We run underwater inspections of harbours, dams and fish farms, and divers now do most of our small recovery jobs. We want a tethered, battery-powered underwater ROV with a camera, lamps and a gripper.

1. Volume and price: 300 a year. A middle-priced tool; cost matters, but not above reliability.
2. Water: work to 100 m in fresh and sea water. Without power it must stay upright and rise slowly.
3. Movement: ahead, astern, to both sides, up, down and turning on the spot. 1 m/s ahead; a push of 70 N ahead and to either side, and 40 N up and down.
4. Endurance: 2 hours of ordinary inspection from a 14.8 V battery, which is changed on deck without tools.
5. Sight: video from straight up to straight down without moving the vehicle, with at least 2,500 lm of light.
6. Gripper: take objects up to 50 mm across, hold them with 80 N at the tips, open or close within 2 s, and keep hold if power fails. It must bear a pull of 30 N along its length.
7. Recovery: lift objects that weigh 1.2 kg in water, preferably within 10° of level.
8. Tether: ours works at 45 kgf and ends in an 8-pin wet-mate plug. The vehicle must bear that pull.
9. Transport: complete in a case of 700 x 450 x 300 mm inside, and no more than 14 kg in air.
10. Computer: our software runs on a Raspberry Pi 4, 85 x 56 mm, with M2.5 holes 58 x 49 mm apart.

The maker is a small vehicle builder with machining, sheet work, printing and assembly in house. Moulders, foundries, die casters, extruders, platers, circuit board assemblers and the usual component dealers are within reach.

The designer's answer:

**1. What the water asks for**

At 100 m the pressure is 1025 x 9.81 x 100 = 1.0 MPa. A vehicle front of 375 x 254 mm with a drag coefficient of 1.2 meets 0.5 x 1025 x 0.095 x 1.2 = 58 N at 1 m/s. Tether drag and the thrust lost at speed come on top, so the asked push of 70 N does not prove 1 m/s. The 1.2 kg load weighs 11.8 N and hangs 325 mm ahead of midships, which gives a bow-down moment of 3.8 N·m.

**2. Six thrusters, four of them at 45°**

Each thruster gives 30 N at 9 A.
- Two ahead, one sideways and two vertical would be cheaper, but give only 60 N ahead and 30 N sideways.
- Four level thrusters at 45° give 4 x 30 x 0.707 = 85 N along either axis, if they push equally in both directions. Two more work vertically.
- Eight thrusters, four of them vertical, could hold the pitch: 60 N at each end, 228 mm apart, would give up to 13.7 N·m. They need two more motors, controllers and cable entries. At this price I draw six; that heavy loads hang the bow down stays open until you answer point 7 of the check against the brief.

Bow and stern pairs have propellers of opposite hands, and so has the vertical pair, so their torques cancel going ahead, astern, sideways, up and down.

**3. An open frame whose plates float**

The frame's plates are 12.7 mm HDPE. Aluminium sheet of 4 mm would weigh 1.7 x 4 = 6.8 kg/m² under water, all of it to be carried by extra foam; HDPE floats. Screws in its edges pull on stainless cross dowels, because threads in HDPE creep. The two side plates are also the feet. A bottom plate joins them below; above, four identical centre panels do so in pairs, each pair on a milled aluminium cradle.

**4. Battery low, foam high**

One long tube would save two flanges, but would put the 1.2 kg battery at 182 mm above the ground. A second tube puts it at 79 mm. Four foam blocks of 240 kg/m³ lie under the top fairings. Two steel weights of 130 g trim out the gripper and leave about 0.15 kg of lift in fresh water; three more on spare holes suit the sea.

**5. Fifteen cable entries set the main tube**

Six thrusters, two battery leads, two lamps, gripper, tether, depth sensor, vent and switch make 15 M10 fittings. On rings of 35.5 and 17 mm radius they stand 20 to 22 mm apart, so a slotted socket reaches each one. The cable of the battery's leak probe is the sixteenth. In the middle, only 17 mm from its neighbours, it comes through a slimmer M8 gland like the lamps', which is screwed in last. The outer nuts' corners reach 43.6 mm, hence a flange bore of 44 mm radius and a tube 114 mm outside. The computer fits easily.

- Main tube, 2.5 mm wall at the seals: hoop stress 1.0 x 57 / 2.5 = 23 MPa. Taken as endlessly long, with the 3 mm wall between them, it buckles at 2 x 69,000 / 0.89 x (3/111)³ = 3.1 MPa.
- Port cap, 8 mm: 1.24 x 44² / 8² = 38 MPa as a plain disc, about 77 MPa with only 49% of the metal left between the inner holes, and at most twice that, 153 MPa, at the edge of the hole in the middle.
- Battery tube, 2 mm wall at the seals: 40 / 2 = 20 MPa.

All are 6061-T6, with about 240 MPa yield. Each flange has two radial O-rings. Two screws outside the seals lock it, so nothing relies on a vacuum.

**6. One eye behind a dome**

A flat window would limit the view. The camera turns ±90° about the centre of a polycarbonate dome, so it looks square through the wall at every angle. About 30 g at 25 mm needs 0.007 N·m; the servo is rated at 0.13 N·m. Two LEDs of 1,500 lm sit in ribbed aluminium heads, which the water cools.

**7. Thrusters that are allowed to flood**

A sealed motor needs a shaft seal, which wears and drags. These motors are potted and run wet on plastic sleeves. In the ring between hub and throat (0.0029 m²), 30 N ideally takes 30^1.5 / (2 x √(1025 x 0.0029)) = 48 W; the shaft gives 0.22 N·m x 354 rad/s = 78 W, at 89% of full speed. The blades have like edges, for they run both ways. The duct, base, nose cone and propeller are polycarbonate. It cracks from notches, so the propeller's blades and the duct's struts and pad have radii at their roots.

**8. A gripper that locks itself**

A pneumatic or hydraulic cylinder would need a supply on board. A gearmotor with an M6 x 1 screw needs only a cable.
- Speed: 500 rpm gives 8.3 mm/s, so the 13.5 mm stroke takes 1.6 s.
- Force: 0.5 N·m through a screw of about 22% efficiency gives 2π x 0.5 / 0.001 x 0.22 = 690 N at peak.
- At the tips: half of that on each 25 mm lever, over 87 mm of jaw, gives nearly 100 N when shut, and more when open.
- Depth pushes the 10 mm rod inward with 79 N, which leaves about 610 N for opening.
- The lead angle is 3.4° against a friction angle of about 12° at that efficiency, so the jaws stay shut without power.

A double-row angular contact bearing keeps the thrust off the gearhead. The board limits the motor to 2.4 A, and polyurethane washers soften both stops. The gripper lies beside the battery tube, 65 mm to port.

**9. Power, and cables out of the jets**

Six thrusters at 9 A draw 54 A. The controller holds them to 60 A together, behind an 80 A fuse. Lamps and gripper have fuses of their own, so one flooded unit does not stop the vehicle. Twelve P-clips hold the cables under the centre panels, clear of the ducts. The tether pulls on two aluminium eyes, 220 N each, and not on its socket: 220 / (2 x 5.5 x 10) = 2 MPa beside the hole. A bridle goes with each vehicle: two 300 mm legs of 4 mm floating HMPE rope, which meet at the tether's thimble and end in 6 mm stainless shackles. The bridle isn't in the model yet. As the eyes stand 200 mm apart, each leg takes 220 / 0.94 = 234 N. From the thimble the tether runs on slack to its plug.

**Making it at 300 a year**

- Injection moulded: ducts, bases and nose cones (1,800 each), propellers (900 of each hand), fairings (1,200) and domes. These need draft and even walls.
- Routed HDPE: plates and panels, all flat; the edge holes of the bottom plate and the panels are drilled in a jig.
- Turned 6061: tubes, flanges, caps and lamp bodies, anodised except for the lamps' heads. These must be anodised too before release, as bare 6061 pits in sea water, also at the seals. 600 main flanges do not repay a die-casting tool.
- Milled from plate or bar: cradles, clips, straps, yoke and acetal jaws, all flat profiles.
- Sintered nylon: the camera's bracket and cradle.
- Bought: motors, gearmotor, bearing, servo, battery, penetrators, seals, most of the electronics and stainless screws.

**Putting it together**

1. Build thrusters, lamps and gripper as units.
2. Wire the tray on the stern flange; close both tubes, the main one with its vent open.
3. Join the panels to the cradles; add level thrusters, foam and fairings.
4. Fix ballast and battery tube to the bottom plate.
5. Add the side plates with the vertical thrusters, then both decks.
6. Lower in the main tube; add lamps, bow cable clips, gripper and stern clips.
7. Test under vacuum, shut the vent and trim in water.

For a new battery, undo two thumbscrews, draw the stern flange by its handle, pull the battery out by its loop and unplug it. The outside leads hang in a loop long enough to lay the flange aside. The leak probe sits on the flange and comes out with it. The flange must go back with the probe's thin cable below the two battery leads: its screw holes also take it upside down, and then the probe lies at the top and warns only when the tube is nearly full. That hazard stays open until the thumbscrew holes are set unevenly, so that the flange fits one way only.

**Check against the brief**

1. Volume: the processes above suit 300 a year, but the shop hours per vehicle are still to be worked out. Price: not costed; that needs quotes and the same hours.
2. Depth of 100 m: to be tested. The worked sections hold, the dome's foot, where half of the wall overhangs the flange's bore, is still to be worked out, the foam is rated to 150 m, and the bought fittings, with vent, stop switch and tether socket, to 300 m. Upright and slowly rising: to be tested at trim.
3. Movement: to be tested. Ahead, astern or sideways, two of the four level thrusters run in reverse, so 70 N needs at least 65% of the thrust in reverse. Rising also runs in reverse, and 40 N needs 67%. 1 m/s is to be tested under way. Turning on the spot: met, as two diagonally opposite level thrusters running forward make a pure couple of 2 x 30 x 0.170 = 10 N·m.
4. Two hours: to be tested. 14.8 V x 15.6 Ah = 231 Wh allows 115 W on average; lamps and electronics take about 40 W of it. Battery change without tools: met.
5. Sight: straight up to straight down is met, ±90° along the lens's axis; at both ends the dome's ring hides much of the picture's rear half. Light: to be tested. The LEDs give 3,000 lm, but reflectors and glass take a part of it. At least 83% must get out, or brighter LEDs are needed.
6. Gripper: 61 mm between the open tips, for the 50 mm asked, and holding without power are met. The 1.6 s counts on 500 rpm; 2 s needs 405 rpm, to be measured with a low battery. The 80 N at the tips and the 30 N pull are to be tested.
7. Recovery: lifting 1.2 kg is to be tested with the reverse thrust. Level trim: missed. I estimate 40 to 45° bow down with the full load, and 10° with about 0.2 kg. The full load also heels her to port with 11.8 x 0.065 = 0.77 N·m, which the vertical pair can level with 3.1 N more on one side and 3.1 N less on the other. Eight thrusters could cure it, with 40 x 0.228 = 9.1 N·m against the load's 3.8 N·m if the end in reverse gives 40 N, but also need a larger port cap and room that the foam now fills; whether they then still float and fit the case is to be checked. Is level lifting worth that price to you, or may heavier loads hang the bow down? The model below doesn't have the eight thrusters.
8. Tether: to be tested. The eyes hold an even pull, but one from the side puts all 441 N on one eye: its bending is to be worked out for that, and the joint to the panels is to be proof-loaded. The 8-pin socket is fitted; its make must match your plug.
9. Case: met, 594 mm with the jaws in mid-swing, 383 mm and 254 mm. Mass: about 12 kg by estimate, to be weighed.
10. Computer: met, 85 x 56 mm on M2.5 spacers 58 x 49 mm apart.

Trade-offs I accept: the port cap has no spare hole, and six thrusters cannot all run at their full 12 A. The life of the wet sleeves is still to be proved, by a run in silty sea water before release; if they wear out early, their material must change.

One thing I do not accept is a battery tube that floods unseen: water among the lithium cells can end in gas and fire as the tube is opened on deck. A leak probe therefore warns the pilot. It lies in a milled seat in the stern flange's spigot, with its top 8.5 mm over the tube's floor; up to that height the 0.5 mm gap round battery and pads holds only about 0.5 x 51 x 238 = 6 ml. The end pad covers the seat's open end, so a notch in the spigot's tip, 9 mm wide and 2 mm deep, lets the water in from the gap; it stops 1.15 mm short of the inner O-ring's groove. Slots in the foam pads would let it lie lower, but the pads stay whole, for they grip the battery's ends and keep it from turning. While a heavy load hangs the bow down, the water runs forward, and the probe finds it only when the vehicle lies level again. To close that gap, the bow flange's empty seat needs a second probe, with cable entries in its cap and in the main tube, whose port cap has no hole to spare. After a warning the tube stays shut, in the open air, and its relief valve lets the gas out.

design.py (build123d, millimetres) builds the pieces and their assembly, and ends with product, the parts list, where each made piece names the folder of its shop programs. Its other words: bodies: what moves as one, the first standing still; joins: how the copies of a body hold; joints: a tree, each at 0 in the pose drawn; stops: copies that meet at the end of a range; loops: pins that close a linkage; couples: gears, screws, belts and cables; cables: drawn only; order: each copy with the way it comes from, and how far; show: about six seconds of the product at work; along: threaded on before the wire is fixed; carries: the load of its use; yearly: how many are made in a year; spec: the ratings, loads, sizes and flows of such a product; drives: what moves each axis; tools: tool points with their payload. Part 1 of 4:

FILE: design.py
"""Six-thruster inspection ROV with a gripper. The bow points to -y, port is +x."""
import math
from functools import cache

from build123d import *


# ---------------------------------------------------------------- frame
PLATE = 12.7  # half-inch HDPE
HALF_WIDTH = 175  # to the side plates' inner faces
HALF_LENGTH, HEIGHT, EDGE_R = 207, 254, 2
SIDE_RIM = [(-193, 0, 42), (193, 0, 42), (HALF_LENGTH, 110, 400), (HALF_LENGTH, HEIGHT, 42), (-HALF_LENGTH, HEIGHT, 42), (-HALF_LENGTH, 110, 400)]
SIDE_WINDOWS = [
    [(-167, 49, 26), (170, 49, 26), (180, 169, 24), (-177, 169, 24)],
    [(-66, 222, 10), (66, 222, 10), (77, 243, 7), (-77, 243, 7)],
    [(-196, 190, 3), (-178, 214, 25), (-155, 222, 6), (-153, 243, 5), (-196, 243, 27)],
    [(130, 223, 7), (165, 223, 40), (197, 203, 6), (197, 243, 25), (120, 243, 6)],
]
SLOT = 5.4  # takes an M5 screw
LAMP_Y, LAMP_Z, LAMP_SLOT = -191, 119, (96, 162)
RAIL_SLOTS, RAIL_SLOT_Z, RAIL_SLOT_LENGTH = (-79, 11, 101), 19, 66
CORNER_SLOT = [(-174, 195), (-160, 206), (-142, 212)]
FLOOR_Z, FLOOR_END, FLOOR_SCREW_Y = 26, 167, 145
FLOOR_TOP = FLOOR_Z + PLATE
FLOOR_BAY = [(HALF_WIDTH, 131, 0), (130, 120, 90), (58, 56, 55)]
FLOOR_WINDOW = [(40, 142, 6), (40, 78, 5), (114, 142, 5)]
FLOOR_SLOT = [(145, 150), (90, 101)]
DECK_Z, DECK_SCREW_Y = 173, (50, 164)
DECK_TOP = DECK_Z + PLATE
DOWEL, DOWEL_HOLE, DOWEL_SET_IN, EDGE_HOLE_DEPTH = (10, 12), 9.9, 12, 21  # M5 cross dowels
BALLAST = (45, 30, 12)  # 130 g
BALLAST_AT = [(x, 151) for x in (-125, -75)]  # trims the gripper out, and leaves 0.15 kg of lift in fresh water
SPARE_BALLAST_AT = [(0, -70), (0, 0), (0, 70), (75, 151), (125, 151)]  # three more weights on the keel make up for sea water
EYE, EYE_X, EYE_SCREW_Y, EYE_FOOT, EYE_Y, EYE_R, EYE_HOLE, EYE_TAP = 10, 100, (154, 176), 14, 196, 12.5, 14, 8.5

# ---------------------------------------------------------------- thrusters: z runs with the flow from the duct's lip, the pad is toward +y
PAD_HEIGHT, PAD_X, PAD_Z, PAD_BOSS, PAD_RIB = 53, 9, (9, 43), 8, 2.2
DUCT_LENGTH, DUCT_R, THROAT_R, THROAT_Z, DUCT_PARTING = 48, 39, 34.7, 33, 1
HUB_R, HUB_WALL, TAIL_TIP, NOSE_TIP = 17, 2, 77, -32
BASE_Z, BASE_WEB, BASE_RIM_Z, STATOR_Z, TUBE_END = -3, 2.5, 5, 7, 22
ARM_R, ARM_Z, ARM_KNEE, ARM_WIDTH, ARM_SCREW_Z = 36.3, (1.5, 8), 29, 4.4, 4.8
ARM_ANGLES = (45, 135, 225, 315)
NOSE_SCREW_R, GATE_R, LEAD_Z = 12.2, 9.5, -8
POTTING, POTTING_FROM, POTTING_R, POTTING_END, POTTING_PLAY = 9, 6.7, 13.9, -12.4, 0.2  # where the cable is potted into the stator
SHAFT_D, SHAFT_LENGTH, SHAFT_HEAD, HEAD_ROOM, END_PLAY = 5, 40, (5.9, 1), 6.5, 0.2
SLEEVE_D, SLEEVE = 7, 3
ROTOR_R, ROTOR_SEAT_R, ROTOR_END, ROTOR_HOLE_R = 14.8, 13.5, 29.5, 8
PROP_R, PROP_PITCH, PROP_Z, BLADES, BLADE_SPAN, BLADE_Z = 34, 70, 6, 3, 84, 11
BLADE_THICKNESS = [(14, 3, 1.2), (36, 1.8, 1)]  # radius, at mid-chord, at the edges
PROP_END = ROTOR_END + HUB_WALL
BLADE_ROOT, STRUT_ROOT, PAD_ROOT, PAD_CORNER, HUB_CORNER = 1.2, 1, 0.6, 1.3, (1, 1.5)  # radii against notches; the hub's corner inside and outside
DRAFT, SHUT_OFF = 1, 5
LIFT_X, LIFT_Z = HALF_WIDTH - PAD_HEIGHT, 166  # the vertical pair
LEVEL_X, LEVEL_Y, LEVEL_Z = 127, 114, DECK_Z - PAD_HEIGHT  # the middles of the four level ducts

# ---------------------------------------------------------------- fairings: y runs away from the vertical thruster's axis
# height, half width, y of the scoop's horns, y of its middle, y of the far end, corner radius
FAIRING_ROWS = [(0, 52, 34, 48, 198, 10), (55, 46.5, 40, 53, 187, 10), (65, 31, 53, 63, 173, 6)]
FAIRING_ROOM = [(0, 49.6, 37.6, 50.4, 195.6, 7.6), (53.6, 44.2, 43.2, 55.3, 184.9, 7.6), (62.6, 30.2, 55, 64.7, 172.2, 5)]
FAIRING_BLEND, FAIRING_BOSS = 6, 5.4
FAIRING_SCREWS = [(x, y) for x in (-47.6, 47.6) for y in (70, 178)]
VENTS, VENT_PITCH, VENT_WIDTH, VENT_LENGTH, VENT_Y = 5, 5.7, 2.2, 19, 81
FOAM_ROWS = [(0, 49, 38.4, 51, 195, 8), (53.2, 43.6, 44, 55.9, 184.3, 8), (62.2, 29.8, 55.8, 65.4, 171.6, 5)]
FOAM_RELIEF, FOAM_RELIEF_Y, FOAM_NOTCH = 3, (83, 182), 7  # clear the screw heads on the panel and the fairing's bosses
FOAM_DENSITY = 240  # kg/m3
PANEL_ROW = (0, PAD_HEIGHT, 33, 47, 199, 10)

# ---------------------------------------------------------------- P-clips under the panels hold the cables clear of every duct
P_CLIP, LOOM_SPACER = (10, 1.2), (9, 20, 4.5)  # width and strap; outside, length and bore
CLIP_SIZES = {"Lamp cable clip": 4.8, "Lift cable clip": 6.4, "Loom clip": 11.2, "Stern loom clip": 15.9}
LOOM_X, WAIST_Y = 68, 56
# On the port side: the clip, x and y of its bundle, the bundle's heading with the screw on its right, and how far under the panel the tab lies
LOOM = {"lamp": ("Lamp cable clip", 169, -141, -90, 0), "bow": ("Loom clip", 110, -82, 180, 0), "lift": ("Lift cable clip", 138, 58, 134, 0),
        "fore waist": ("Loom clip", LOOM_X, -WAIST_Y, 90, LOOM_SPACER[1]), "aft waist": ("Loom clip", LOOM_X, WAIST_Y, 90, LOOM_SPACER[1]), "stern": ("Stern loom clip", LOOM_X, 156, 90, 0)}

# ---------------------------------------------------------------- electronics enclosure
MAIN_Z, MAIN_FRONT, MAIN_LENGTH, MAIN_R = 182, -158, 260, 57
MAIN_REAR = MAIN_FRONT + MAIN_LENGTH
MAIN_BORE_R, MAIN_SEAT_R = 54, 54.5
MOUTH, MOUTH_STEP, LOCK_Z, LOCK_TAP = 7, 0.6, 4.5, 6  # in the wider mouth of each tube two screws lock the flange
PRY_NOTCH, CAP_PIN_ANGLE, CAP_PIN_DEPTH = (24, 10, 2), 120, 6
COLLAR_R, COLLAR, SPIGOT, FLANGE_BORE_R, MAIN_BOLT_R, BOLTS = 62, 10, 22, 44, 58, 6
MAIN_GROOVES, MAIN_CORD, MAIN_FACE_RING_R = (11.5, 17), 2.5, 49
FACE_GROOVE = (2.7, 1.5)  # width and depth for a 2 mm cord
CAP, DOME_RING = 8, 6
DOME_R, DOME_WALL, DOME_RISE, DOME_LIP_R, DOME_LIP = 46, 3.5, 13, 54, 3
GATE_FLAT = 0.8  # on the dome's lip, under the ring
DOME_Y = MAIN_FRONT - COLLAR - DOME_RISE
CAP_Y = MAIN_REAR + COLLAR + CAP
PORT_D = 10.2  # for M10 penetrators
# Radius, first angle and ports of each ring. They stand 20 apart or more, which leaves a circle of 23 round each hexagon for a slotted socket
PORT_RINGS = [(35.5, 0, ["lamp 1", "gripper", "switch", "vent", "tether", "lamp 2", "thruster 5", "thruster 2", "thruster 1", "thruster 4"]),
              (17, 18, ["minus", "depth", "plus", "thruster 6", "thruster 3"])]
GLAND_HEAD, GLAND_THREAD = 16, 14
CRADLE, CRADLE_SET_IN, CRADLE_END_X, CRADLE_SCREW_X, CRADLE_PLAY = 14, 14, 95, (78, 89), 0.2
CRADLE_Y, CRADLE_TOP = (MAIN_FRONT + CRADLE_SET_IN, MAIN_REAR - CRADLE_SET_IN), DECK_Z - MAIN_Z
CLIP, CLIP_SET_IN, CLIP_OUTER_X, CLIP_SCREW_X, CLIP_SLOT = 20, 10.5, 66, 62, 7

# ---------------------------------------------------------------- tray and camera
TRAY, TRAY_HALF, TRAY_REAR, TRAY_FRONT, TRAY_TAB, TAB_Z = 6, 40, 49, -126, 14, 22
BULKHEAD_R, BULKHEAD_WINDOW_R, ROD_CIRCLE_R, ROD_D = 53, 42, 47.5, 6
POST = MAIN_REAR - SPIGOT - TRAY_REAR - TRAY
SPACER, STACK, PCB = 5, 11, 1.6
COMPUTER_Y, COMPUTER_HOLES = -51.5, (58, 49)  # Raspberry Pi hole pattern, M2.5
POWER_Y, POWER_BOARD, POWER_HOLES = 16, (60, 64), (52, 56)
POWER_PLUGS = {"J1": (-9.5, 24), "J2": (22, -14), "J3": (22, 0), "J4": (22, 14), "J5": (-23, 10), "J6": (-23, -12), "J7": (4, -14)}
MODEM_Y, MODEM_HOLES = -94, (46, 36)
ESC, ESC_PITCH, ESC_FIRST = (16, 32, 6), 17.5, -58
ESC_Y = [ESC_FIRST + k * ESC_PITCH for k in range(6)]
BUS, BUS_Z, BUS_SCREWS, BUS_POLES = (112, 12, 12), -29, 104, (4, 8)  # plus and minus lie one on the other at these heights, so that their fields cancel
BUS_Y = sum(ESC_Y) / len(ESC_Y)
TRAY_WAY = (-115, 30, 12)
MAIN_SWITCH, MAIN_SWITCH_Z = (14, 36, 10), -20
FEED_FUSE, FEED_FUSE_Z = (14, 18, 10), 32
PROBE, PROBE_Z = (14, 8, 3), -48
COMPASS, COMPASS_Z, COMPASS_HOLES = (22, 8), 46.5, 16  # at the top of the bow bulkhead, 80 from the nearest speed controller
BRACKET_SCREW_Z, BRACKET_X, BRACKET_FOOT = 13, (1, 6), 4
SERVO, SERVO_SET_BACK, SERVO_SCREWS = (23, 12), 5.5, 28
CAMERA_ARM_X, CAMERA_PLATE, CAMERA_HOLES = 17, (15, 18), 28

# ---------------------------------------------------------------- battery enclosure
PACK_R, PACK_BORE_R, PACK_SEAT_R, PACK_FRONT, PACK_LENGTH = 40, 37.5, 38, -140, 280
PACK_Z, PACK_REAR = FLOOR_TOP + PACK_R, PACK_FRONT + PACK_LENGTH
PACK_COLLAR, PACK_SPIGOT, PACK_FLANGE_BORE_R, PACK_CAP, PACK_BOLT_R = 8, 21, 26, 5, 35
PACK_GROOVES, PACK_CORD, PACK_FACE_RING_R, PACK_SPIGOT_BORE_R = (11.5, 16.5), 2, 29.5, 28.5
PACK_PORT_R, PACK_PORT_ANGLES = 17, {"minus": 75, "plus": 165, "vent": 300}
PROBE_ANGLE, PROBE_SEAT, PROBE_NOTCH, M8_GLAND = 232.5, (9, -32, 17), 2, (8, 6)  # the leak probe's entry in the rear cap; width, floor and length of its seat in the spigot; depth of the notch that lets water in; its glands' thread
HANDLE, HANDLE_SHEET, HANDLE_ANGLE, HANDLE_FOOT_X = (59, 12, 45), 2, 30, 39.4
BATTERY_R, BATTERY_LENGTH, BATTERY_PAD, BATTERY_PAD_HOLE = 37, 166, 12, 44
BOW_PADS, STERN_PADS, BATTERY_PLUG = 2, 4, (21, 10, 28)  # the stern pads leave room for the mated XT90 plug and its coiled leads
PULL_LOOP, WEBBING = (18, 70), (10, 1)  # across and long: it reaches the tube's mouth
STRAP, STRAP_WALL, STRAP_Y, STRAP_SCREW_X, STRAP_PINCH = 12, 3.5, (-30, 30), 33, -49

# ---------------------------------------------------------------- gripper: v runs forward from the jaws' pivots
GRIP_X, GRIP_Y, GRIP_Z, GRIP_R, GRIP_BORE_R = 65, -290, 64, 20, 17
PIVOT_X, PIVOT_D, STROKE, LEAD = 25, 5, 13.5, 1
JAW, JAW_PLAY, YOKE, LEVER_R, RELIEF_R = 16, 0.2, 26, 6, 11
TINE_ROOT = [(-6, 49), (22, 82)]
JAW_SWING = math.degrees(math.atan(STROKE / PIVOT_X))
PIN_TRAVEL = math.hypot(STROKE, PIVOT_X) - PIVOT_X
YOKE_V, YOKE_SLOT_V, YOKE_TIP, YOKE_GAP, YOKE_SCREWS = (-28, -21.5), -11, 8, 34, (13, 7)
CROSSHEAD, CROSSHEAD_V, CROSSHEAD_SLOT_V = 17, -20.5, -12.5
BUFFER, BUFFER_ROOM = (15, 3, 10.5), 16  # outside, thickness and bore of the washers that take the motor's swing at both ends of the stroke
NOSE_V, NOSE_SHOULDER_V, NOSE_FLARE_R = -66, -42, 23
GRIP_TUBE, GRIP_SEAT_R, GRIP_THREAD = 199, 18.5, 36
GRIP_END_V = NOSE_SHOULDER_V - GRIP_TUBE
PUSH_ROD_D, ROD_STUD, ROD_SEALS, DRIVE_NUT = 10, 12, (5, 10), (15, 36)
CARRIER_R, CARRIER_THREAD, CARRIER_V = 16.8, 30, (-128.7, -58)
BEARING_V, BEARING = -120, (10, 26, 12)  # double-row angular contact, 3000
ROD_SPIGOT, NUT_LOCK_V = 8, -73  # a plain spigot in the crosshead; a set screw locks the thread in the drive nut
CROSS_PIN, CROSS_PIN_V, CROSS_PIN_THREAD, CROSS_PIN_HOLES = (4, 20), -16.5, 4.8, (4.1, 4.2)  # DIN 427; its holes in crosshead and rod
LOCKNUT, LOCKNUT_PITCH = (18, 4), 0.75  # KM0
SCREW_V, SET_SCREW_V, MOTOR_V, MOTOR_SCREW_R = (-134, -80.5), -131.5, -139, 8.5
PLUG, PLUG_SPIGOT, DRIVER_R, DRIVER_SCREW_R = 6, 14, 16.5, 13.5
DRIVER_PADS, PAD_PITCH = {"J1": (0, 7), "J2": (0, 0)}, 4.6
CLAMP, CLAMP_Y, CLAMP_R, CLAMP_SCREW_X, CLAMP_EAR, CLAMP_SCREW_Z = 20, -155, 24, (23, 39), 7, 30  # two M5, 16 apart
LARGE_WASHER = (15, 1.2, 5.3)  # ISO 7093, spreads the clamping of gripper and lamps over the plastic

# ---------------------------------------------------------------- lamps: z runs forward from the middle of the clip
LAMP_X, LAMP_DROP, LAMP_TILT, LAMP_CLIP = 151.5, 27, 9, 12
LAMP_R, LAMP_CAN_R, LAMP_BEZEL_R, LAMP_BOLT_R = 23, 18, 21.8, 18.8
LAMP_REAR, LAMP_JOINT, LAMP_FACE, LAMP_BEZEL = -16, 21, 39, 7
LAMP_RIB_GROOVES, LAMP_CAN_GROOVES, RIB_EDGE = (25.5, 31), (-10.5, -8), 0.3
LAMP_FLOOR, LAMP_SEAT_R, LAMP_THREAD, WINDOW = 27, 15.5, 30, (32, 4)
LED_R, WINDOW_RING_R, WINDOW_GROOVE, WINDOW_PLAY, REFLECTOR_PLAY = 12, 14.2, (2.2, 1.1), 0.1, 0.6
CLIP_R, CLIP_TAB, CLIP_EAR, CLIP_PINCH, SLIT = 21, (HALF_WIDTH - LAMP_X - 5.5, HALF_WIDTH - LAMP_X), 5, -26, 1.5

MOUTH_THREAD = 16.5  # how deep the fine threads of gripper tube and lamp can go
CORE = {2: 1.6, 2.5: 2.05, 3: 2.5, 4: 3.3, 5: 4.2, 6: 5, 8: 6.8}  # tap drills
CLEAR = {2: 2.4, 2.5: 2.9, 3: 3.4, 4: 4.5, 5: 5.5}
PILOT, CORED_PILOT = {2.2: 1.7, 4.2: 3.3}, (0.92, 0.78)  # for tapping screws: drilled diameters, and the radii of a mould's pin
X, Y, Z = Vector(1, 0, 0), Vector(0, 1, 0), Vector(0, 0, 1)
UP = (Align.CENTER, Align.CENTER, Align.MIN)
DOWN = (Align.CENTER, Align.CENTER, Align.MAX)


# ================================================================ sketches and cutters
def polar(r, angle):
    return r * math.cos(math.radians(angle)), r * math.sin(math.radians(angle))


def bolt_circle(r, count=BOLTS, first=90):
    return [polar(r, first + 360 * k / count) for k in range(count)]


PORTS = {name: at for r, first, names in PORT_RINGS for name, at in zip(names, bolt_circle(r, len(names), first))}
PACK_PORTS = {name: polar(PACK_PORT_R, angle) for name, angle in PACK_PORT_ANGLES.items()}
PROBE_PORT = polar(PACK_PORT_R, PROBE_ANGLE)


def corners(width, height, x=0):
    return [(x + a * width / 2, b * height / 2) for a in (-1, 1) for b in (-1, 1)]


def outline(points):
    """A polygon of (x, y, radius) corners."""
    with BuildSketch() as s:
        turn = sum(a[0] * b[1] - a[1] * b[0] for a, b in zip(points, [*points[1:], points[0]]))
        Polygon(*[p[:2] for p in (points if turn > 0 else points[::-1])], align=None)
        for x, y, r in points:
            if r:
                fillet(s.vertices().sort_by_distance((x, y, 0))[0], r)
    return s.sketch


def half_section(points, grooves=()):
    """The section of a round piece: (r, z) corners, a list for a curve; grooves are (r0, r1, middle z, width)."""
    with BuildSketch(Plane.XZ) as s:
        with BuildLine():
            at = points[0]
            for p in [*points[1:], points[0]]:
                if isinstance(p, list):
                    ThreePointArc(at, *p)
                elif p != at:
                    Line(at, p)
                at = p[-1] if isinstance(p, list) else p
        make_face()
        for r0, r1, z, width in grooves:
            with Locations(((r0 + r1) / 2, z)):
                Rectangle(abs(r1 - r0), width, mode=Mode.SUBTRACT)
    return s.sketch


def shaft(profile, grooves=()):
    return half_section([(0, profile[0][1]), *profile, (0, profile[-1][1])], grooves)


def drilled(at, along, d, depth, thread=0, thread_depth=0):
    """What a drill takes out, with its point, and the thread in its mouth."""
    mouth = [(thread / 2, 0), (thread / 2, thread_depth), (d / 2, thread_depth)] if thread else [(d / 2, 0)]
    with BuildPart(mode=Mode.PRIVATE) as p:
        revolve(half_section([(0, 0), *mouth, (d / 2, depth), (0, depth + 0.3 * d)]), Axis.Z)
    return Plane(at, z_dir=along).location * p.part


def tapped(at, along, thread, depth):
    return drilled(at, along, CORE[thread], depth + 1 + thread / 4, thread, depth)


def groove(bore_r, cord, z):
    """A piston groove for an O-ring that is squeezed by a fifth."""
    return bore_r - 0.8 * cord, bore_r + 1, z, round(1.35 * cord, 1)


def frame(origin, z, y=Z):
    return Plane(origin, x_dir=Vector(y).cross(Vector(z)), z_dir=z).location


# ================================================================ frame
LIFT_HOLES = [(y, LIFT_Z + z) for y in (-PAD_X, PAD_X) for z in PAD_Z]
FRAME_HOLES = [(s * y, DECK_Z + PLATE / 2) for s in (-1, 1) for y in DECK_SCREW_Y] + [(s * FLOOR_SCREW_Y, FLOOR_Z + PLATE / 2) for s in (-1, 1)]


def make_side_plate():
    with BuildPart() as p:
        extrude(outline(SIDE_RIM), PLATE)
        for window in SIDE_WINDOWS:
            extrude(outline(window), PLATE, mode=Mode.SUBTRACT)
        fillet(p.edges().group_by(Axis.Z)[0] + p.edges().group_by(Axis.Z)[-1], EDGE_R)
        with BuildSketch():
            with Locations((LAMP_Y, sum(LAMP_SLOT) / 2)):
                SlotCenterToCenter(LAMP_SLOT[1] - LAMP_SLOT[0], SLOT, rotation=90)
            with Locations([(y, RAIL_SLOT_Z) for y in RAIL_SLOTS]):
                SlotOverall(RAIL_SLOT_LENGTH, SLOT)
            SlotArc(Edge.make_three_point_arc(*CORNER_SLOT), SLOT)
            with Locations(FRAME_HOLES):
                Circle(CLEAR[5] / 2)
            with Locations(LIFT_HOLES):
                Circle(CLEAR[3] / 2)
        extrude(amount=PLATE, mode=Mode.SUBTRACT)
    return p.part


DOWEL_X = HALF_WIDTH - DOWEL_SET_IN
FLOOR_EDGE_HOLES = [((s * HALF_WIDTH, y, 0), (-s, 0, 0)) for s in (-1, 1) for y in (-FLOOR_SCREW_Y, FLOOR_SCREW_Y)]
STRAP_HOLES = [(s * STRAP_SCREW_X, y) for y in STRAP_Y for s in (-1, 1)]
CLAMP_HOLES = [(GRIP_X + x, CLAMP_Y) for x in CLAMP_SCREW_X]
FLOOR_HOLES = [(STRAP_HOLES, CLEAR[4]), (CLAMP_HOLES, CLEAR[5]), (BALLAST_AT + SPARE_BALLAST_AT, PILOT[4.2]), (corners(2 * DOWEL_X, 2 * FLOOR_SCREW_Y), DOWEL_HOLE)]


def make_bottom_plate():
    half = [(HALF_WIDTH, -FLOOR_END, 0), *[(x, -y, r) for x, y, r in FLOOR_BAY], *FLOOR_BAY[::-1], (HALF_WIDTH, FLOOR_END, 0)]
    with BuildPart() as p:
        extrude(outline(half + [(-x, -y, r) for x, y, r in half]), PLATE / 2, both=True)
        with BuildSketch():
            for a in (-1, 1):
                for b in (-1, 1):
                    add(outline([(a * x, b * y, r) for x, y, r in FLOOR_WINDOW]))
                    ends = [Vector(a * x, b * y) for x, y in FLOOR_SLOT]
                    SlotCenterPoint((ends[0] + ends[1]) / 2, ends[0], SLOT)
            with Locations([(0, y) for y in STRAP_Y]):
                RectangleRounded(PACK_R + 2, STRAP + 1, 3)
            for places, d in FLOOR_HOLES:
                with Locations(places):
                    Circle(d / 2)
        extrude(amount=PLATE, both=True, mode=Mode.SUBTRACT)
        add([drilled(at, way, CLEAR[5], EDGE_HOLE_DEPTH) for at, way in FLOOR_EDGE_HOLES], mode=Mode.SUBTRACT)
    return p.part


def scooped(row, square=False):
    """The plan of a fairing, float or panel: a rounded rectangle with a scoop round the vertical thruster."""
    height, half, horn, scoop, end, r = row
    with BuildSketch(Plane.XY.offset(height)) as s:
        with BuildLine():
            ThreePointArc((-half, horn), (0, scoop), (half, horn))
            Polyline((half, horn), (half, end), (-half, end), (-half, horn))
        make_face()
        fillet([v for v in s.vertices() if v.X < 0 or not square], r)
    return s.sketch


def level_thruster(side, end):
    """Each pointed tail looks inboard and away from midships."""
    flow = Vector(-side, end, 0).normalized()
    return frame(Vector(side * LEVEL_X, end * LEVEL_Y, LEVEL_Z) - flow * DUCT_LENGTH / 2, flow)


def clip_middle(size):
    """From the screw to the bundle."""
    return Vector(-size / 2 - P_CLIP[1] - P_CLIP[0] / 2, 0, -size / 2 - P_CLIP[1])


def loom_clip(name, side=1):
    piece, x, y, angle, drop = LOOM[name]
    return Pos(side * x, y, DECK_Z - drop) * Rot(0, 0, 90 + side * (angle - 180)) * Pos(-clip_middle(CLIP_SIZES[piece]).X, 0)


PAD_HOLES = [(x, PAD_HEIGHT, z) for x in (-PAD_X, PAD_X) for z in PAD_Z]
PANEL_EDGE_HOLES = [((PAD_HEIGHT, y, 0), (-1, 0, 0)) for y in DECK_SCREW_Y]
PANEL_HOLES = [
    ([(h.X - LIFT_X, h.Y) for h in [(level_thruster(1, 1) * Pos(h)).position for h in PAD_HOLES]], CLEAR[3]),
    ([(x - LIFT_X, abs(y)) for x in CRADLE_SCREW_X for y in CRADLE_Y], CLEAR[4]),
    (FAIRING_SCREWS, CLEAR[2]),
    (sorted({(round(h.X - LIFT_X, 2), round(abs(h.Y), 2)) for h in [loom_clip(name).position for name in LOOM]}), PILOT[4.2]),
    ([(EYE_X - LIFT_X, y) for y in EYE_SCREW_Y], CLEAR[5]),
    ([(DOWEL_X - LIFT_X, y) for y in DECK_SCREW_Y], DOWEL_HOLE),
]


def make_centre_panel():
    """One panel serves all four corners, turned over as needed."""
    with BuildPart() as p:
        extrude(scooped(PANEL_ROW, square=True), PLATE / 2, both=True)
        with BuildSketch():
            for places, d in PANEL_HOLES:
                with Locations(places):
                    Circle(d / 2)
        extrude(amount=PLATE, both=True, mode=Mode.SUBTRACT)
        add([drilled(at, way, CLEAR[5], EDGE_HOLE_DEPTH) for at, way in PANEL_EDGE_HOLES], mode=Mode.SUBTRACT)
    return p.part


CRADLE_TAPS = [((s * x, CRADLE_TOP, 0), 4, 8.5) for s in (-1, 1) for x in (CLIP_SCREW_X, *CRADLE_SCREW_X)]


def cradle_plan():
    half = [(29, -70, 3), (70, -23, 25), (CRADLE_END_X, -23, 5), (CRADLE_END_X, CRADLE_TOP, 0)]
    with BuildSketch() as s:
        add(outline(half + [(-x, y, r) for x, y, r in half[::-1]]))
        Circle(MAIN_R + CRADLE_PLAY, mode=Mode.SUBTRACT)
        with Locations((0, PACK_Z - MAIN_Z)):
            Circle(PACK_R + 1, mode=Mode.SUBTRACT)
    return s.sketch


def make_cradle():
    """Joins two panels under the main tube, whose flange ties its arms together through the clips."""
    with BuildPart() as p:
        extrude(cradle_plan(), CRADLE / 2, both=True)
        add([tapped(at, -Y, thread, depth) for at, thread, depth in CRADLE_TAPS], mode=Mode.SUBTRACT)
    return p.part


CLIP_LOCK_HOLE = (CLIP_OUTER_X, 0, CLIP_SET_IN - LOCK_Z), (-1, 0, 0)


def tube_clip_plan():
    with BuildSketch() as s:
        add(outline([(45, CRADLE_TOP, 0), (CLIP_OUTER_X, CRADLE_TOP, 0.5), (CLIP_OUTER_X, -CRADLE_TOP, 0.5), (45, -CRADLE_TOP, 0)]))
        Circle(MAIN_R, mode=Mode.SUBTRACT)
    return s.sketch


def make_tube_clip():
    """Is screwed through the main tube's mouth to the flange, and down on the cradle by a slot that takes up the frame's length."""
    with BuildPart() as p:
        extrude(tube_clip_plan(), CLIP / 2, both=True)
        with BuildSketch(Plane.XZ):
            with Locations((CLIP_SCREW_X, CLIP_SET_IN - CRADLE_SET_IN)):
                SlotOverall(CLIP_SLOT, CLEAR[4], rotation=90)
        extrude(amount=-CRADLE_TOP, both=True, mode=Mode.SUBTRACT)
        add(drilled(*CLIP_LOCK_HOLE, CLEAR[3], 11), mode=Mode.SUBTRACT)
    return p.part


EYE_TAPS = [(y, 0, 0) for y in EYE_SCREW_Y]


def eye_plan():
    heel = EYE_SCREW_Y[0] - 7
    with BuildSketch() as s:
        add(outline([(heel, 0, 0.5), (heel, -EYE_FOOT, 3), (EYE_SCREW_Y[1] - 4, -EYE_FOOT, 10), (EYE_Y, -2 * EYE_R, 20), (EYE_Y + EYE_R, -2 * EYE_R, 8), (EYE_Y + EYE_R, 0, 8)]))
        with Locations((EYE_Y, -EYE_R)):
            Circle(EYE_HOLE / 2, mode=Mode.SUBTRACT)
    return s.sketch


def make_tether_eye():
    """One under each stern panel; a bridle from the tether's thimble clips into both, so that the plug carries no pull."""
    with BuildPart() as p:
        extrude(eye_plan(), EYE / 2, both=True)
        add([tapped(at, -Y, 5, EYE_TAP) for at in EYE_TAPS], mode=Mode.SUBTRACT)
    return p.part


STRAP_TAPS = [(s * STRAP_SCREW_X, -PACK_R, 0) for s in (-1, 1)]


def strap_plan():
    leg, outside = STRAP_SCREW_X + 5, PACK_R + STRAP_WALL
    with BuildSketch() as s:
        Circle(outside)
        add(outline([(-leg, 0, 0), (-leg, -PACK_R, 1), (leg, -PACK_R, 1), (leg, 0, 0)]))
        add(outline([(0, -CLIP_EAR, 0), (0, CLIP_EAR, 0), (STRAP_PINCH - 4, CLIP_EAR, 2), (STRAP_PINCH - 4, -CLIP_EAR, 2)]))
        fillet([v for v in s.vertices() if abs(math.hypot(v.X, v.Y) - outside) < 0.01 and v.Y > 1 - PACK_R and abs(v.Y) > 1], 3)
        Circle(PACK_R, mode=Mode.SUBTRACT)
    return s.sketch


def make_battery_strap():
    """A slit collar on two feet; its underside lies in a slot of the bottom plate."""
    with BuildPart() as p:
        extrude(strap_plan(), STRAP / 2, both=True)
        Box(60, SLIT, STRAP, align=(Align.MAX, Align.CENTER, Align.CENTER), mode=Mode.SUBTRACT)
        add([tapped(at, Y, 4, 9) for at in STRAP_TAPS], mode=Mode.SUBTRACT)
        add(drilled((STRAP_PINCH, CLIP_EAR, 0), -Y, 3, 2 * CLIP_EAR, CLEAR[3], CLIP_EAR), mode=Mode.SUBTRACT)
    return p.part


def make_ballast():
    with BuildPart() as p:
        Box(*BALLAST, align=DOWN)
        Hole(CLEAR[4] / 2)
    return p.part


# ================================================================ fairings and floats
def blended(rows, r):
    with BuildPart(mode=Mode.PRIVATE) as p:
        loft([scooped(row) for row in rows], ruled=True)
        fillet([e for e in p.edges() if e.bounding_box().min.Z > rows[1][0] - 0.1 and e.bounding_box().size.Z < 0.1], r)
    return p.part


@cache
def fairing_skin():
    return blended(FAIRING_ROWS, FAIRING_BLEND)


def bosses(width, draft):
    """The fairing's four screw bosses, which run out into its walls."""
    with BuildPart(mode=Mode.PRIVATE) as p:
        with BuildSketch():
            with Locations([(x + math.copysign(3, x), y) for x, y in FAIRING_SCREWS]):
                SlotCenterToCenter(6, width)
        extrude(amount=FAIRING_ROWS[-1][0], taper=-draft)
    return p.part


@cache
def fairing_room():
    """The hollow under the skin, less the four screw bosses."""
    with BuildPart(mode=Mode.PRIVATE) as p:
        add(blended(FAIRING_ROOM, FAIRING_BLEND - 2.4))
        add(bosses(FAIRING_BOSS, 0.6 * DRAFT), mode=Mode.SUBTRACT)
    return p.part


def make_fairing():
    with BuildPart() as p:
        add(fairing_skin())
        add(fairing_room(), mode=Mode.SUBTRACT)
        with Locations(FAIRING_SCREWS):
            Cone(*CORED_PILOT, 11, align=UP, mode=Mode.SUBTRACT)
        with BuildSketch(Plane.XY.offset(FAIRING_ROWS[-1][0])):
            with Locations((0, VENT_Y)), GridLocations(VENT_PITCH, 0, VENTS, 1):
                SlotOverall(VENT_LENGTH, VENT_WIDTH, rotation=90)
        extrude(amount=-4, taper=DRAFT, mode=Mode.SUBTRACT)
    return p.part


@cache
def float_skin():
    with BuildPart(mode=Mode.PRIVATE) as p:
        add(blended(FOAM_ROWS, 4))
        add(bosses(FOAM_NOTCH, DRAFT), mode=Mode.SUBTRACT)
    return p.part


def make_float():
    """Closed-cell subsea urethane foam, rated to 150 m, with a moulded skin; it stands on its two ends."""
    with BuildPart() as p:
        add(float_skin())
        with Locations((0, sum(FOAM_RELIEF_Y) / 2)):
            Box(2 * PAD_HEIGHT, FOAM_RELIEF_Y[1] - FOAM_RELIEF_Y[0], FOAM_RELIEF, align=UP, mode=Mode.SUBTRACT)
    return p.part


# ================================================================ thruster
def cross(width, z, height):
    """Four drafted spokes on the diagonals, thinner toward +z."""
    with BuildPart(mode=Mode.PRIVATE) as p:
        for angle in ARM_ANGLES[:2]:
            with BuildSketch(Plane.XY.offset(z)):
                Rectangle(100, width, rotation=angle)
            extrude(amount=height, taper=1.5 * DRAFT)
    return p.part


def spokes(section, width, z):
    with BuildPart(mode=Mode.PRIVATE) as p:
        revolve(half_section(section), Axis.Z)
        add(cross(width, z, 16), mode=Mode.INTERSECT)
    return p.part


DUCT_SECTION = [(37.4, 0), (38.3, 0), (DUCT_R, DUCT_PARTING), (DUCT_R - 0.1, 10), [(38.1, 29), (36.6, DUCT_LENGTH)], (THROAT_R + 0.2, DUCT_LENGTH), (THROAT_R, THROAT_Z), (35.1, 9), [(35.8, 4), (37.4, 0)]]
TAIL_ROOM = [(0, THROAT_Z), (HUB_R - HUB_WALL, THROAT_Z), [(11.6, 54), (0.8, TAIL_TIP - 4)], (0, TAIL_TIP - 4)]
ARM_HOLES = [((*polar(DUCT_R, a), ARM_SCREW_Z), (*polar(-1, a), 0)) for a in ARM_ANGLES]


def duct_pad():
    """Four bosses tied by ribs, which reach into the duct's wall."""
    width, length = 2 * PAD_X, PAD_Z[1] - PAD_Z[0]
    with BuildPart(mode=Mode.PRIVATE) as p:
        with BuildSketch(Plane.XZ.offset(-PAD_HEIGHT)) as s:
            with Locations((0, sum(PAD_Z) / 2)):
                Rectangle(width + PAD_RIB, length + PAD_RIB)
                Rectangle(width - PAD_RIB, length - PAD_RIB, mode=Mode.SUBTRACT)
            with Locations([(x, z) for x, _, z in PAD_HOLES]):
                Circle(PAD_BOSS / 2)
            fillet(s.edges().filter_by(GeomType.LINE).vertices(), PAD_CORNER)
        extrude(amount=20, taper=-DRAFT)
        Cylinder(36.2, 2 * DUCT_LENGTH, mode=Mode.SUBTRACT)
    return p.part


def duct_tail():
    """The pointed cone and its four struts, in the wall behind the throat."""
    with BuildPart(mode=Mode.PRIVATE) as p:
        revolve(half_section([(THROAT_R, THROAT_Z), (36, THROAT_Z), (36, DUCT_LENGTH), (THROAT_R + 0.2, DUCT_LENGTH)]), Axis.Z)
        revolve(half_section([(0, THROAT_Z), (HUB_R, THROAT_Z), [(13.4, 55), (1.4, TAIL_TIP)], (0, TAIL_TIP)]), Axis.Z)
        add(spokes([(13, THROAT_Z), (35.6, THROAT_Z), (35.6, THROAT_Z + 9), (13, THROAT_Z + 13)], 2.4, THROAT_Z - 1))
        fillet([e for e in p.edges(Select.NEW) if e.bounding_box().size.Z > 5], STRUT_ROOT)
        revolve(half_section(TAIL_ROOM), Axis.Z, mode=Mode.SUBTRACT)
    return p.part


@cache
def moulded_duct():
    with BuildPart() as p:
        nozzle = revolve(half_section(DUCT_SECTION), Axis.Z)
        pad = duct_pad()
        add(pad)
        fillet(new_edges(nozzle, pad, combined=p.part), PAD_ROOT)
        with Locations([frame(h, -Y) for h in PAD_HOLES]):
            Cone(2.02, 1.84, 14, align=UP, mode=Mode.SUBTRACT)  # the 4.0 hole of an M3 heat-set insert
        add(duct_tail())
        add(spokes([(30, -1), (ARM_R + 0.2, -1), (ARM_R, ARM_Z[1]), (30, ARM_Z[1])], ARM_WIDTH + 0.2, BASE_Z - 1), mode=Mode.SUBTRACT)
    return p.part


def make_duct():
    """The nozzle, with its mounting pad and the pointed tail cone on four struts."""
    with BuildPart() as p:
        add(moulded_duct())
        add([drilled(at, way, CLEAR[2], 4) for at, way in ARM_HOLES], mode=Mode.SUBTRACT)
    return p.part


CORED_SEAT_R = SLEEVE_D / 2 - 0.15
BASE_SECTION = [(CORED_SEAT_R, BASE_Z), (HUB_R, BASE_Z), (HUB_R - 0.15, BASE_RIM_Z), (HUB_R - HUB_WALL, BASE_RIM_Z), (HUB_R - HUB_WALL - 0.15, BASE_Z + BASE_WEB), (6.4, BASE_Z + BASE_WEB), (6.3, STATOR_Z),
                (5.47, STATOR_Z), (5.22, TUBE_END), (CORED_SEAT_R, TUBE_END), (CORED_SEAT_R - 0.05, TUBE_END - SLEEVE), (2.9, TUBE_END - SLEEVE), (3.2, BASE_Z + SLEEVE)]
SLEEVE_SEATS = [((0, 0, BASE_Z), (0, 0, 1)), ((0, 0, TUBE_END), (0, 0, -1))]
ARM_EDGE = [(HUB_R, BASE_Z), (ARM_KNEE, ARM_Z[0])]
NOSE_SCREWS = [(s * NOSE_SCREW_R, 0) for s in (-1, 1)]


@cache
def moulded_base():
    with BuildPart() as p:
        revolve(half_section(BASE_SECTION), Axis.Z)
        add(spokes([(HUB_R - 1, BASE_Z), *ARM_EDGE, (ARM_R, ARM_Z[0]), (ARM_R - 0.1, ARM_Z[1]), (ARM_KNEE, ARM_Z[1]), (HUB_R + 2, BASE_RIM_Z), (HUB_R - 1, BASE_RIM_Z)], ARM_WIDTH, BASE_Z - 1))
        with Locations([(x, y, BASE_Z) for x, y in NOSE_SCREWS]):
            Cone(3.5, 3.3, BASE_RIM_Z - BASE_Z, align=UP)
            Cone(*CORED_PILOT, BASE_RIM_Z - BASE_Z, align=UP, mode=Mode.SUBTRACT)
        half = POTTING / 2 + POTTING_PLAY
        with BuildSketch(Plane.XZ.offset(POTTING_PLAY - POTTING_FROM)):
            Polygon((-half, BASE_Z), (half, BASE_Z), (half + 0.15, BASE_RIM_Z), (-half - 0.15, BASE_RIM_Z), align=None)
        extrude(amount=HUB_R, dir=Y, mode=Mode.SUBTRACT)
    return p.part


def make_motor_base():
    """Hub, bearing tube and four swept arms in one moulding; the stator's cable drops in through a slot that is open to the side, and the sleeves' seats are reamed."""
    with BuildPart() as p:
        add(moulded_base())
        add([drilled(at, way, SLEEVE_D, SLEEVE + 0.5) for at, way in SLEEVE_SEATS], mode=Mode.SUBTRACT)
        add([drilled(at, way, PILOT[2.2], 11) for at, way in ARM_HOLES], mode=Mode.SUBTRACT)
    return p.part


@cache
def nose_room():
    with BuildPart(mode=Mode.PRIVATE) as p:
        revolve(half_section([(0, BASE_Z), (HUB_R - HUB_WALL, BASE_Z), [(14, -14), (9.4, -24.2)], [(5.7, -28.1), (1.2, NOSE_TIP + HUB_WALL)], (0, NOSE_TIP + HUB_WALL)]), Axis.Z)
        with BuildSketch(Plane.XY.offset(BASE_Z)):
            with Locations([(x + math.copysign(3, x), y) for x, y in NOSE_SCREWS]):
                SlotCenterToCenter(6, 7.6)
        extrude(amount=NOSE_TIP, taper=-DRAFT, mode=Mode.SUBTRACT)
    return p.part


def cable_notch():
    with BuildSketch(Plane.XZ.offset(-11)) as s:
        add(outline([(-3.9, BASE_Z + 1, 0), (-3.4, LEAD_Z - 3.6, 3), (3.4, LEAD_Z - 3.6, 3), (3.9, BASE_Z + 1, 0)]))
    return s.sketch


def make_nose_cone():
    with BuildPart() as p:
        revolve(half_section([(0, BASE_Z), (HUB_R, BASE_Z), [(15.9, -14.5), (11, -25.4)], [(6.7, -29.9), (1.5, NOSE_TIP)], (0, NOSE_TIP)]), Axis.Z)
        add(nose_room(), mode=Mode.SUBTRACT)
        with Locations([(x, y, BASE_Z - HUB_WALL) for x, y in NOSE_SCREWS]):
            Cone(2.7, 2.3, 26, align=DOWN, mode=Mode.SUBTRACT)
            Hole(CLEAR[2] / 2)
        extrude(cable_notch(), 10, dir=Y, mode=Mode.SUBTRACT)
    return p.part


def screw_surface(section, span=BLADE_SPAN, first=0):
    """An (r, z) section carried along the blade's helix."""
    start = BLADE_Z + PROP_PITCH * first / 360
    with BuildPart(mode=Mode.PRIVATE) as p:
        path = Edge.make_helix(PROP_PITCH, PROP_PITCH * span / 360, PROP_R, center=(0, 0, start))
        sweep(half_section([(r, start + z) for r, z in section]), path, is_frenet=True)
    return Rot(0, 0, first) * p.part


def blade_plan():
    with BuildSketch() as s:
        with BuildLine():
            for r in (HUB_R - 1.2, PROP_R):
                CenterArc((0, 0), r, 0, BLADE_SPAN)
            for angle in (0, BLADE_SPAN):
                Line(polar(HUB_R - 1.2, angle), polar(PROP_R, angle))
        make_face()
        fillet(s.vertices().sort_by(Axis.X)[-1], 11)
        fillet(s.vertices().sort_by(Axis.Y)[-1], 4)
    return s.sketch


def hub_r(z, side):
    """The hub's skin narrows upward over the blades (1), and downward on the pads beneath them (-1)."""
    return HUB_R + 0.05 * (side < 0) - side * 0.45 * (z - PROP_Z) / (PROP_END - PROP_Z)


def blade_section(angle):
    """The foil on a plane through the axis: thickest at mid-chord, and alike at both edges, for it runs both ways. Both faces curve out into the hub."""
    z, fullness = BLADE_Z + PROP_PITCH * angle / 360, 1 - (2 * angle / BLADE_SPAN - 1) ** 2
    (root, a), (tip, b) = [(r, (edge + (middle - edge) * fullness) / 2) for r, middle, edge in BLADE_THICKNESS]
    faces = []
    for side in (-1, 1):
        r = hub_r(z + side * (a + BLADE_ROOT), side) + BLADE_ROOT - 0.03
        centre = Vector(r, z + side * (a + (b - a) * (r - root) / (tip - root) + BLADE_ROOT))
        arc = [tuple(centre + polar(BLADE_ROOT, -side * turn))[:2] for turn in (180, 135, 90)]
        faces.append([(root, arc[0][1]), *arc, (tip, z + side * b)])
    under, over = faces[0], faces[1][::-1]
    return Rot(0, 0, angle) * half_section([*under[:2], under[2:4], under[4], *over[:2], over[2:4], over[4]])


def between_edges(part):
    """Trims to a blade's two edges, on planes that lean so that the mould's halves shut on a taper."""
    with BuildPart(mode=Mode.PRIVATE) as p:
        add(part)
        for angle, way in ((0, -90), (BLADE_SPAN, 90)):
            foot = (0, 0, BLADE_Z + PROP_PITCH * angle / 360 - 2 * BLADE_ROOT)
            split(bisect_by=Plane(foot, z_dir=(*polar(1, angle + way), math.tan(math.radians(SHUT_OFF)))), keep=Keep.BOTTOM)
    return p.part


def under_blade(section):
    """What lies of a ring beneath the middle of a blade."""
    with BuildPart(mode=Mode.PRIVATE) as p:
        revolve(Rot(0, 0, -10) * half_section(section), Axis.Z, BLADE_SPAN + 20)
        add(screw_surface([(10, 0), (45, 0), (45, 25), (10, 25)], BLADE_SPAN + 10, -5), mode=Mode.SUBTRACT)
    return p.part


PROP_SCREWS = [(s * ROTOR_HOLE_R, 0) for s in (-1, 1)]
COOLING_HOLES = [(0, s * ROTOR_HOLE_R) for s in (-1, 1)]


@cache
def blade():
    """One blade, on a pad that turns the hub's draft round beneath it."""
    with BuildPart(mode=Mode.PRIVATE) as p:
        loft([blade_section(-2 + (BLADE_SPAN + 4) * k / 8) for k in range(9)])
        extrude(blade_plan(), PROP_END, dir=Z, mode=Mode.INTERSECT)
        add(under_blade([(HUB_R - 1, PROP_Z), *[(hub_r(z, -1), z) for z in (PROP_Z, PROP_END)], (HUB_R - 1, PROP_END)]))
    return between_edges(p.part)


@cache
def make_right_propeller():
    with BuildPart() as p:
        revolve(half_section([(0, ROTOR_END), (ROTOR_R + 0.12, ROTOR_END), (ROTOR_R + 0.52, PROP_Z), *[(hub_r(z, 1), z) for z in (PROP_Z, PROP_END)], (0, PROP_END)]), Axis.Z)
        for z, r in zip((ROTOR_END, PROP_END), HUB_CORNER):
            fillet(p.edges().filter_by(GeomType.CIRCLE).filter_by_position(Axis.Z, z - 0.1, z + 0.1), r)
        with PolarLocations(0, BLADES):
            add(blade())
        with Locations([(x, y, PROP_END) for x, y in PROP_SCREWS + COOLING_HOLES]):
            Hole(CLEAR[3] / 2, HUB_WALL)
    return p.part


def make_left_propeller():
    with BuildPart() as p:
        add(make_right_propeller())
        mirror(about=Plane.XZ, mode=Mode.REPLACE)
    return p.part


ROTOR_FOOT = TUBE_END + 1 + END_PLAY
ROTOR_HUB = [(4.7, ROTOR_FOOT), (5, ROTOR_FOOT + 0.3), (5, 25), (ROTOR_SEAT_R - 0.35, 25), (ROTOR_SEAT_R - 0.05, 25.3), (ROTOR_SEAT_R - 0.05, 28), (ROTOR_R, 28), (ROTOR_R, ROTOR_END - HUB_CORNER[0]), (ROTOR_R - HUB_CORNER[0], ROTOR_END)]


def make_rotor_hub():
    """Carries the magnet ring and the propeller on the shaft."""
    with BuildPart() as p:
        revolve(half_section([*ROTOR_HUB, (SHAFT_D / 2, ROTOR_END), (SHAFT_D / 2, ROTOR_FOOT)]), Axis.Z)
        with Locations((0, 0, ROTOR_END)):
            Hole(HEAD_ROOM / 2, SHAFT_HEAD[1])
        with Locations(PROP_SCREWS + COOLING_HOLES):
            Hole(1.5)
    return p.part


SHAFT_START, SHAFT_NECK, HEAD_R = ROTOR_END - SHAFT_LENGTH, ROTOR_END - SHAFT_HEAD[1], SHAFT_HEAD[0] / 2
ROTOR_SHAFT = [(SHAFT_D / 2 - 0.4, SHAFT_START), (SHAFT_D / 2 - 0.02, SHAFT_START + 0.4), (SHAFT_D / 2 - 0.02, ROTOR_FOOT), (SHAFT_D / 2 + 0.01, ROTOR_FOOT + 0.3), (SHAFT_D / 2 + 0.01, SHAFT_NECK), (HEAD_R, SHAFT_NECK), (HEAD_R, ROTOR_END)]


def make_rotor_shaft():
    """Runs in the sleeves; it is 0.02 tight in the hub, and its head takes the thrust."""
    with BuildPart() as p:
        revolve(shaft(ROTOR_SHAFT), Axis.Z)
    return p.part


def make_stator():
    """Twelve wound teeth in epoxy, with the block that the cable's jacket is potted into; it fills the base's slot, and so keys the stator."""
    with BuildPart() as p:
        revolve(half_section([(5.5, STATOR_Z), (11, STATOR_Z), (12, STATOR_Z + 2), (12, TUBE_END - 3), (11, TUBE_END - 1), (5.5, TUBE_END - 1)]), Axis.Z)
        with Locations((0, 0, STATOR_Z + 7)), PolarLocations(12, 12, 15):
            Box(1.2, 1.2, 12, mode=Mode.SUBTRACT)
        for r, z0, z1 in ((POTTING_R, POTTING_END, BASE_Z), (HUB_R - 0.2, BASE_Z, BASE_RIM_Z), (10.5, BASE_RIM_Z, STATOR_Z)):
            with BuildSketch(Plane.XY.offset(z0)):
                Circle(r)
                with Locations((0, POTTING_FROM)):
                    Rectangle(POTTING, HUB_R, align=(Align.CENTER, Align.MIN), mode=Mode.INTERSECT)
            extrude(amount=z1 - z0)
    return p.part


def make_magnet_ring():
    with BuildPart() as p:
        revolve(half_section([(ROTOR_SEAT_R, PROP_Z + 0.5), (ROTOR_R, PROP_Z + 0.5), (ROTOR_R, 28), (ROTOR_SEAT_R, 28)]), Axis.Z)
        with Locations((0, 0, STATOR_Z + 7)), PolarLocations(13.1, 14):
            Box(1.4, 4.4, 12)
    return p.part

def make_sleeve():
    with BuildPart() as p:
        bore, outside = SHAFT_D / 2 + 0.03, SLEEVE_D / 2 + 0.04
        revolve(half_section([(bore, -SLEEVE), (outside, -SLEEVE), (outside, 0), (5.5, 0), (5.5, 1), (bore, 1)]), Axis.Z)
    return p.part


def make_collar():
    with BuildPart() as p:
        Cylinder(5, 6)
        Hole(SHAFT_D / 2 + 0.01)
        with Locations(frame((0, 0, 0), -Y)):
            Cylinder(1.5, 6, align=UP, mode=Mode.SUBTRACT)
    return p.part


# ================================================================ enclosures
def both_ends(points, length):
    return points + [(r, length - z) for r, z in points[::-1]]


def sealing_mouth(seat_r, spigot, bore_r):
    """From the end face inward: the mouth, in which the O-rings pass the screw holes untouched, the lead-in, the seat."""
    return [(seat_r + MOUTH_STEP + 0.2, 0), (seat_r + MOUTH_STEP, 0.4), (seat_r + MOUTH_STEP, MOUTH), (seat_r, MOUTH + 1.8), (seat_r, spigot + 1), (bore_r, spigot + 3)]


def lock_holes(r, *levels):
    return [((s * r, 0, z), (-s, 0, 0)) for z in levels for s in (1, -1)]


def tube_holes(r, length):
    return lock_holes(r, LOCK_Z, length - LOCK_Z)


MAIN_TUBE_BORE = sealing_mouth(MAIN_SEAT_R, SPIGOT, MAIN_BORE_R)
PACK_TUBE_BORE = sealing_mouth(PACK_SEAT_R, PACK_SPIGOT, PACK_BORE_R)


def tube(r, length, bore, holes=()):
    with BuildPart() as p:
        revolve(half_section([*both_ends(bore, length), (r, length), (r, 0)]), Axis.Z)
        for at, way in holes:
            add(drilled(at, way, CLEAR[3], 4), mode=Mode.SUBTRACT)
    return p.part


def make_main_tube():
    return tube(MAIN_R, MAIN_LENGTH, MAIN_TUBE_BORE, tube_holes(MAIN_R, MAIN_LENGTH))


def make_battery_tube():
    return tube(PACK_R, PACK_LENGTH, PACK_TUBE_BORE, tube_holes(PACK_R, PACK_LENGTH))


def flange_outside(bore_r, spigot, collar_r, collar):
    """From the spigot's tip; z = 0 is the shoulder that meets the tube."""
    r = bore_r - 0.1
    return [(r - 0.5, -spigot), (r, 1.5 - spigot), (r, -MOUTH - 1.3), (r + MOUTH_STEP, 0.5 - MOUTH), (r + MOUTH_STEP, 0), (collar_r - 0.4, 0), (collar_r, 0.4), (collar_r, collar - 0.4), (collar_r - 0.4, collar)]


def plain_bore(r, z0, z1, edge=0.5):
    return [(r + edge, z0), (r, z0 + edge), (r, z1 - edge), (r + edge, z1)]


def plain_rim(r, z0, z1, edge=0.5):
    return [(r - edge, z0), (r, z0 + edge), (r, z1 - edge), (r - edge, z1)]


def face_groove(r, z):
    return r - FACE_GROOVE[0] / 2, r + FACE_GROOVE[0] / 2, z, 2 * FACE_GROOVE[1]


MAIN_FLANGE = flange_outside(MAIN_SEAT_R, SPIGOT, COLLAR_R, COLLAR)
MAIN_FLANGE_BORE = plain_bore(FLANGE_BORE_R, -SPIGOT, COLLAR)
MAIN_FLANGE_GROOVES = [groove(MAIN_SEAT_R, MAIN_CORD, -z) for z in MAIN_GROOVES]
MAIN_LOCKS = lock_holes(MAIN_FLANGE[4][0], -LOCK_Z)
PRY_X = MAIN_FLANGE[4][0] + 0.2 + PRY_NOTCH[1] / 2
CAP_PIN = polar(MAIN_BOLT_R, CAP_PIN_ANGLE)
RODS = bolt_circle(ROD_CIRCLE_R, 4, 45)


def make_main_flange():
    """A screwdriver twisted in the two notches behind the collar draws it out; a pin in its face clocks the port cap."""
    with BuildPart() as p:
        revolve(half_section(MAIN_FLANGE + MAIN_FLANGE_BORE[::-1], [*MAIN_FLANGE_GROOVES, face_groove(MAIN_FACE_RING_R, COLLAR)]), Axis.Z)
        add([tapped((x, y, COLLAR), -Z, 3, 7) for x, y in bolt_circle(MAIN_BOLT_R)], mode=Mode.SUBTRACT)
        add([tapped((x, y, -SPIGOT), Z, 3, 7) for x, y in RODS], mode=Mode.SUBTRACT)
        add([tapped(at, way, 3, LOCK_TAP) for at, way in MAIN_LOCKS], mode=Mode.SUBTRACT)
        add(drilled((*CAP_PIN, COLLAR), -Z, 3, CAP_PIN_DEPTH + 1), mode=Mode.SUBTRACT)
        with BuildSketch():
            with Locations([(s * PRY_X, 0) for s in (-1, 1)]):
                SlotOverall(*PRY_NOTCH[:2], rotation=90)
        extrude(amount=PRY_NOTCH[2], mode=Mode.SUBTRACT)
    return p.part


PACK_FLANGE = flange_outside(PACK_SEAT_R, PACK_SPIGOT, PACK_R, PACK_COLLAR)
PACK_FLANGE_BORE = [*plain_bore(PACK_SPIGOT_BORE_R, -PACK_SPIGOT, 0)[:3], (PACK_FLANGE_BORE_R, 2), *plain_bore(PACK_FLANGE_BORE_R, 0, PACK_COLLAR)[2:]]
PACK_LOCKS = lock_holes(PACK_FLANGE[4][0], -LOCK_Z)
PACK_FLANGE_GROOVES = [groove(PACK_SEAT_R, PACK_CORD, -z) for z in PACK_GROOVES]


def make_battery_flange():
    """A seat is milled in the spigot's floor; at the stern it takes the leak probe. A notch in the tip lets water in from the gap round the pads."""
    with BuildPart() as p:
        revolve(half_section(PACK_FLANGE + PACK_FLANGE_BORE[::-1], [*PACK_FLANGE_GROOVES, face_groove(PACK_FACE_RING_R, PACK_COLLAR)]), Axis.Z)
        add([tapped((x, y, PACK_COLLAR), -Z, 3, 6) for x, y in bolt_circle(PACK_BOLT_R)], mode=Mode.SUBTRACT)
        add([tapped(at, way, 3, LOCK_TAP) for at, way in PACK_LOCKS], mode=Mode.SUBTRACT)
        with Locations((0, PROBE_SEAT[1], -PACK_SPIGOT)):
            Box(PROBE_SEAT[0], 10, PROBE_SEAT[2], align=(Align.CENTER, Align.MIN, Align.MIN), mode=Mode.SUBTRACT)
            Box(PROBE_SEAT[0], 10, PROBE_NOTCH, align=(Align.CENTER, Align.MAX, Align.MIN), mode=Mode.SUBTRACT)
    return p.part


def end_cap(r, thickness, bolt_r, ports=(), glands=()):
    with BuildPart() as p:
        revolve(half_section([(0, 0), *plain_rim(r, 0, thickness), (0, thickness)]), Axis.Z)
        with Locations(bolt_circle(bolt_r)):
            Hole(CLEAR[3] / 2)
        for d, places in ((PORT_D, ports), (M8_GLAND[0], glands)):
            for x, y in places:
                with Locations((-x, y)):
                    Hole(d / 2)
    return p.part


def make_port_cap():
    with BuildPart() as p:
        add(end_cap(COLLAR_R, CAP, MAIN_BOLT_R, PORTS.values(), [(0, 0)]))
        with Locations(CAP_PIN):
            Hole(3.2 / 2)
    return p.part


def make_battery_front_cap():
    return end_cap(PACK_R, PACK_CAP, PACK_BOLT_R)


def make_battery_rear_cap():
    return end_cap(PACK_R, PACK_CAP, PACK_BOLT_R, PACK_PORTS.values(), [PROBE_PORT])


HANDLE_HOLES = [(s * PACK_BOLT_R, 0) for s in (-1, 1)]
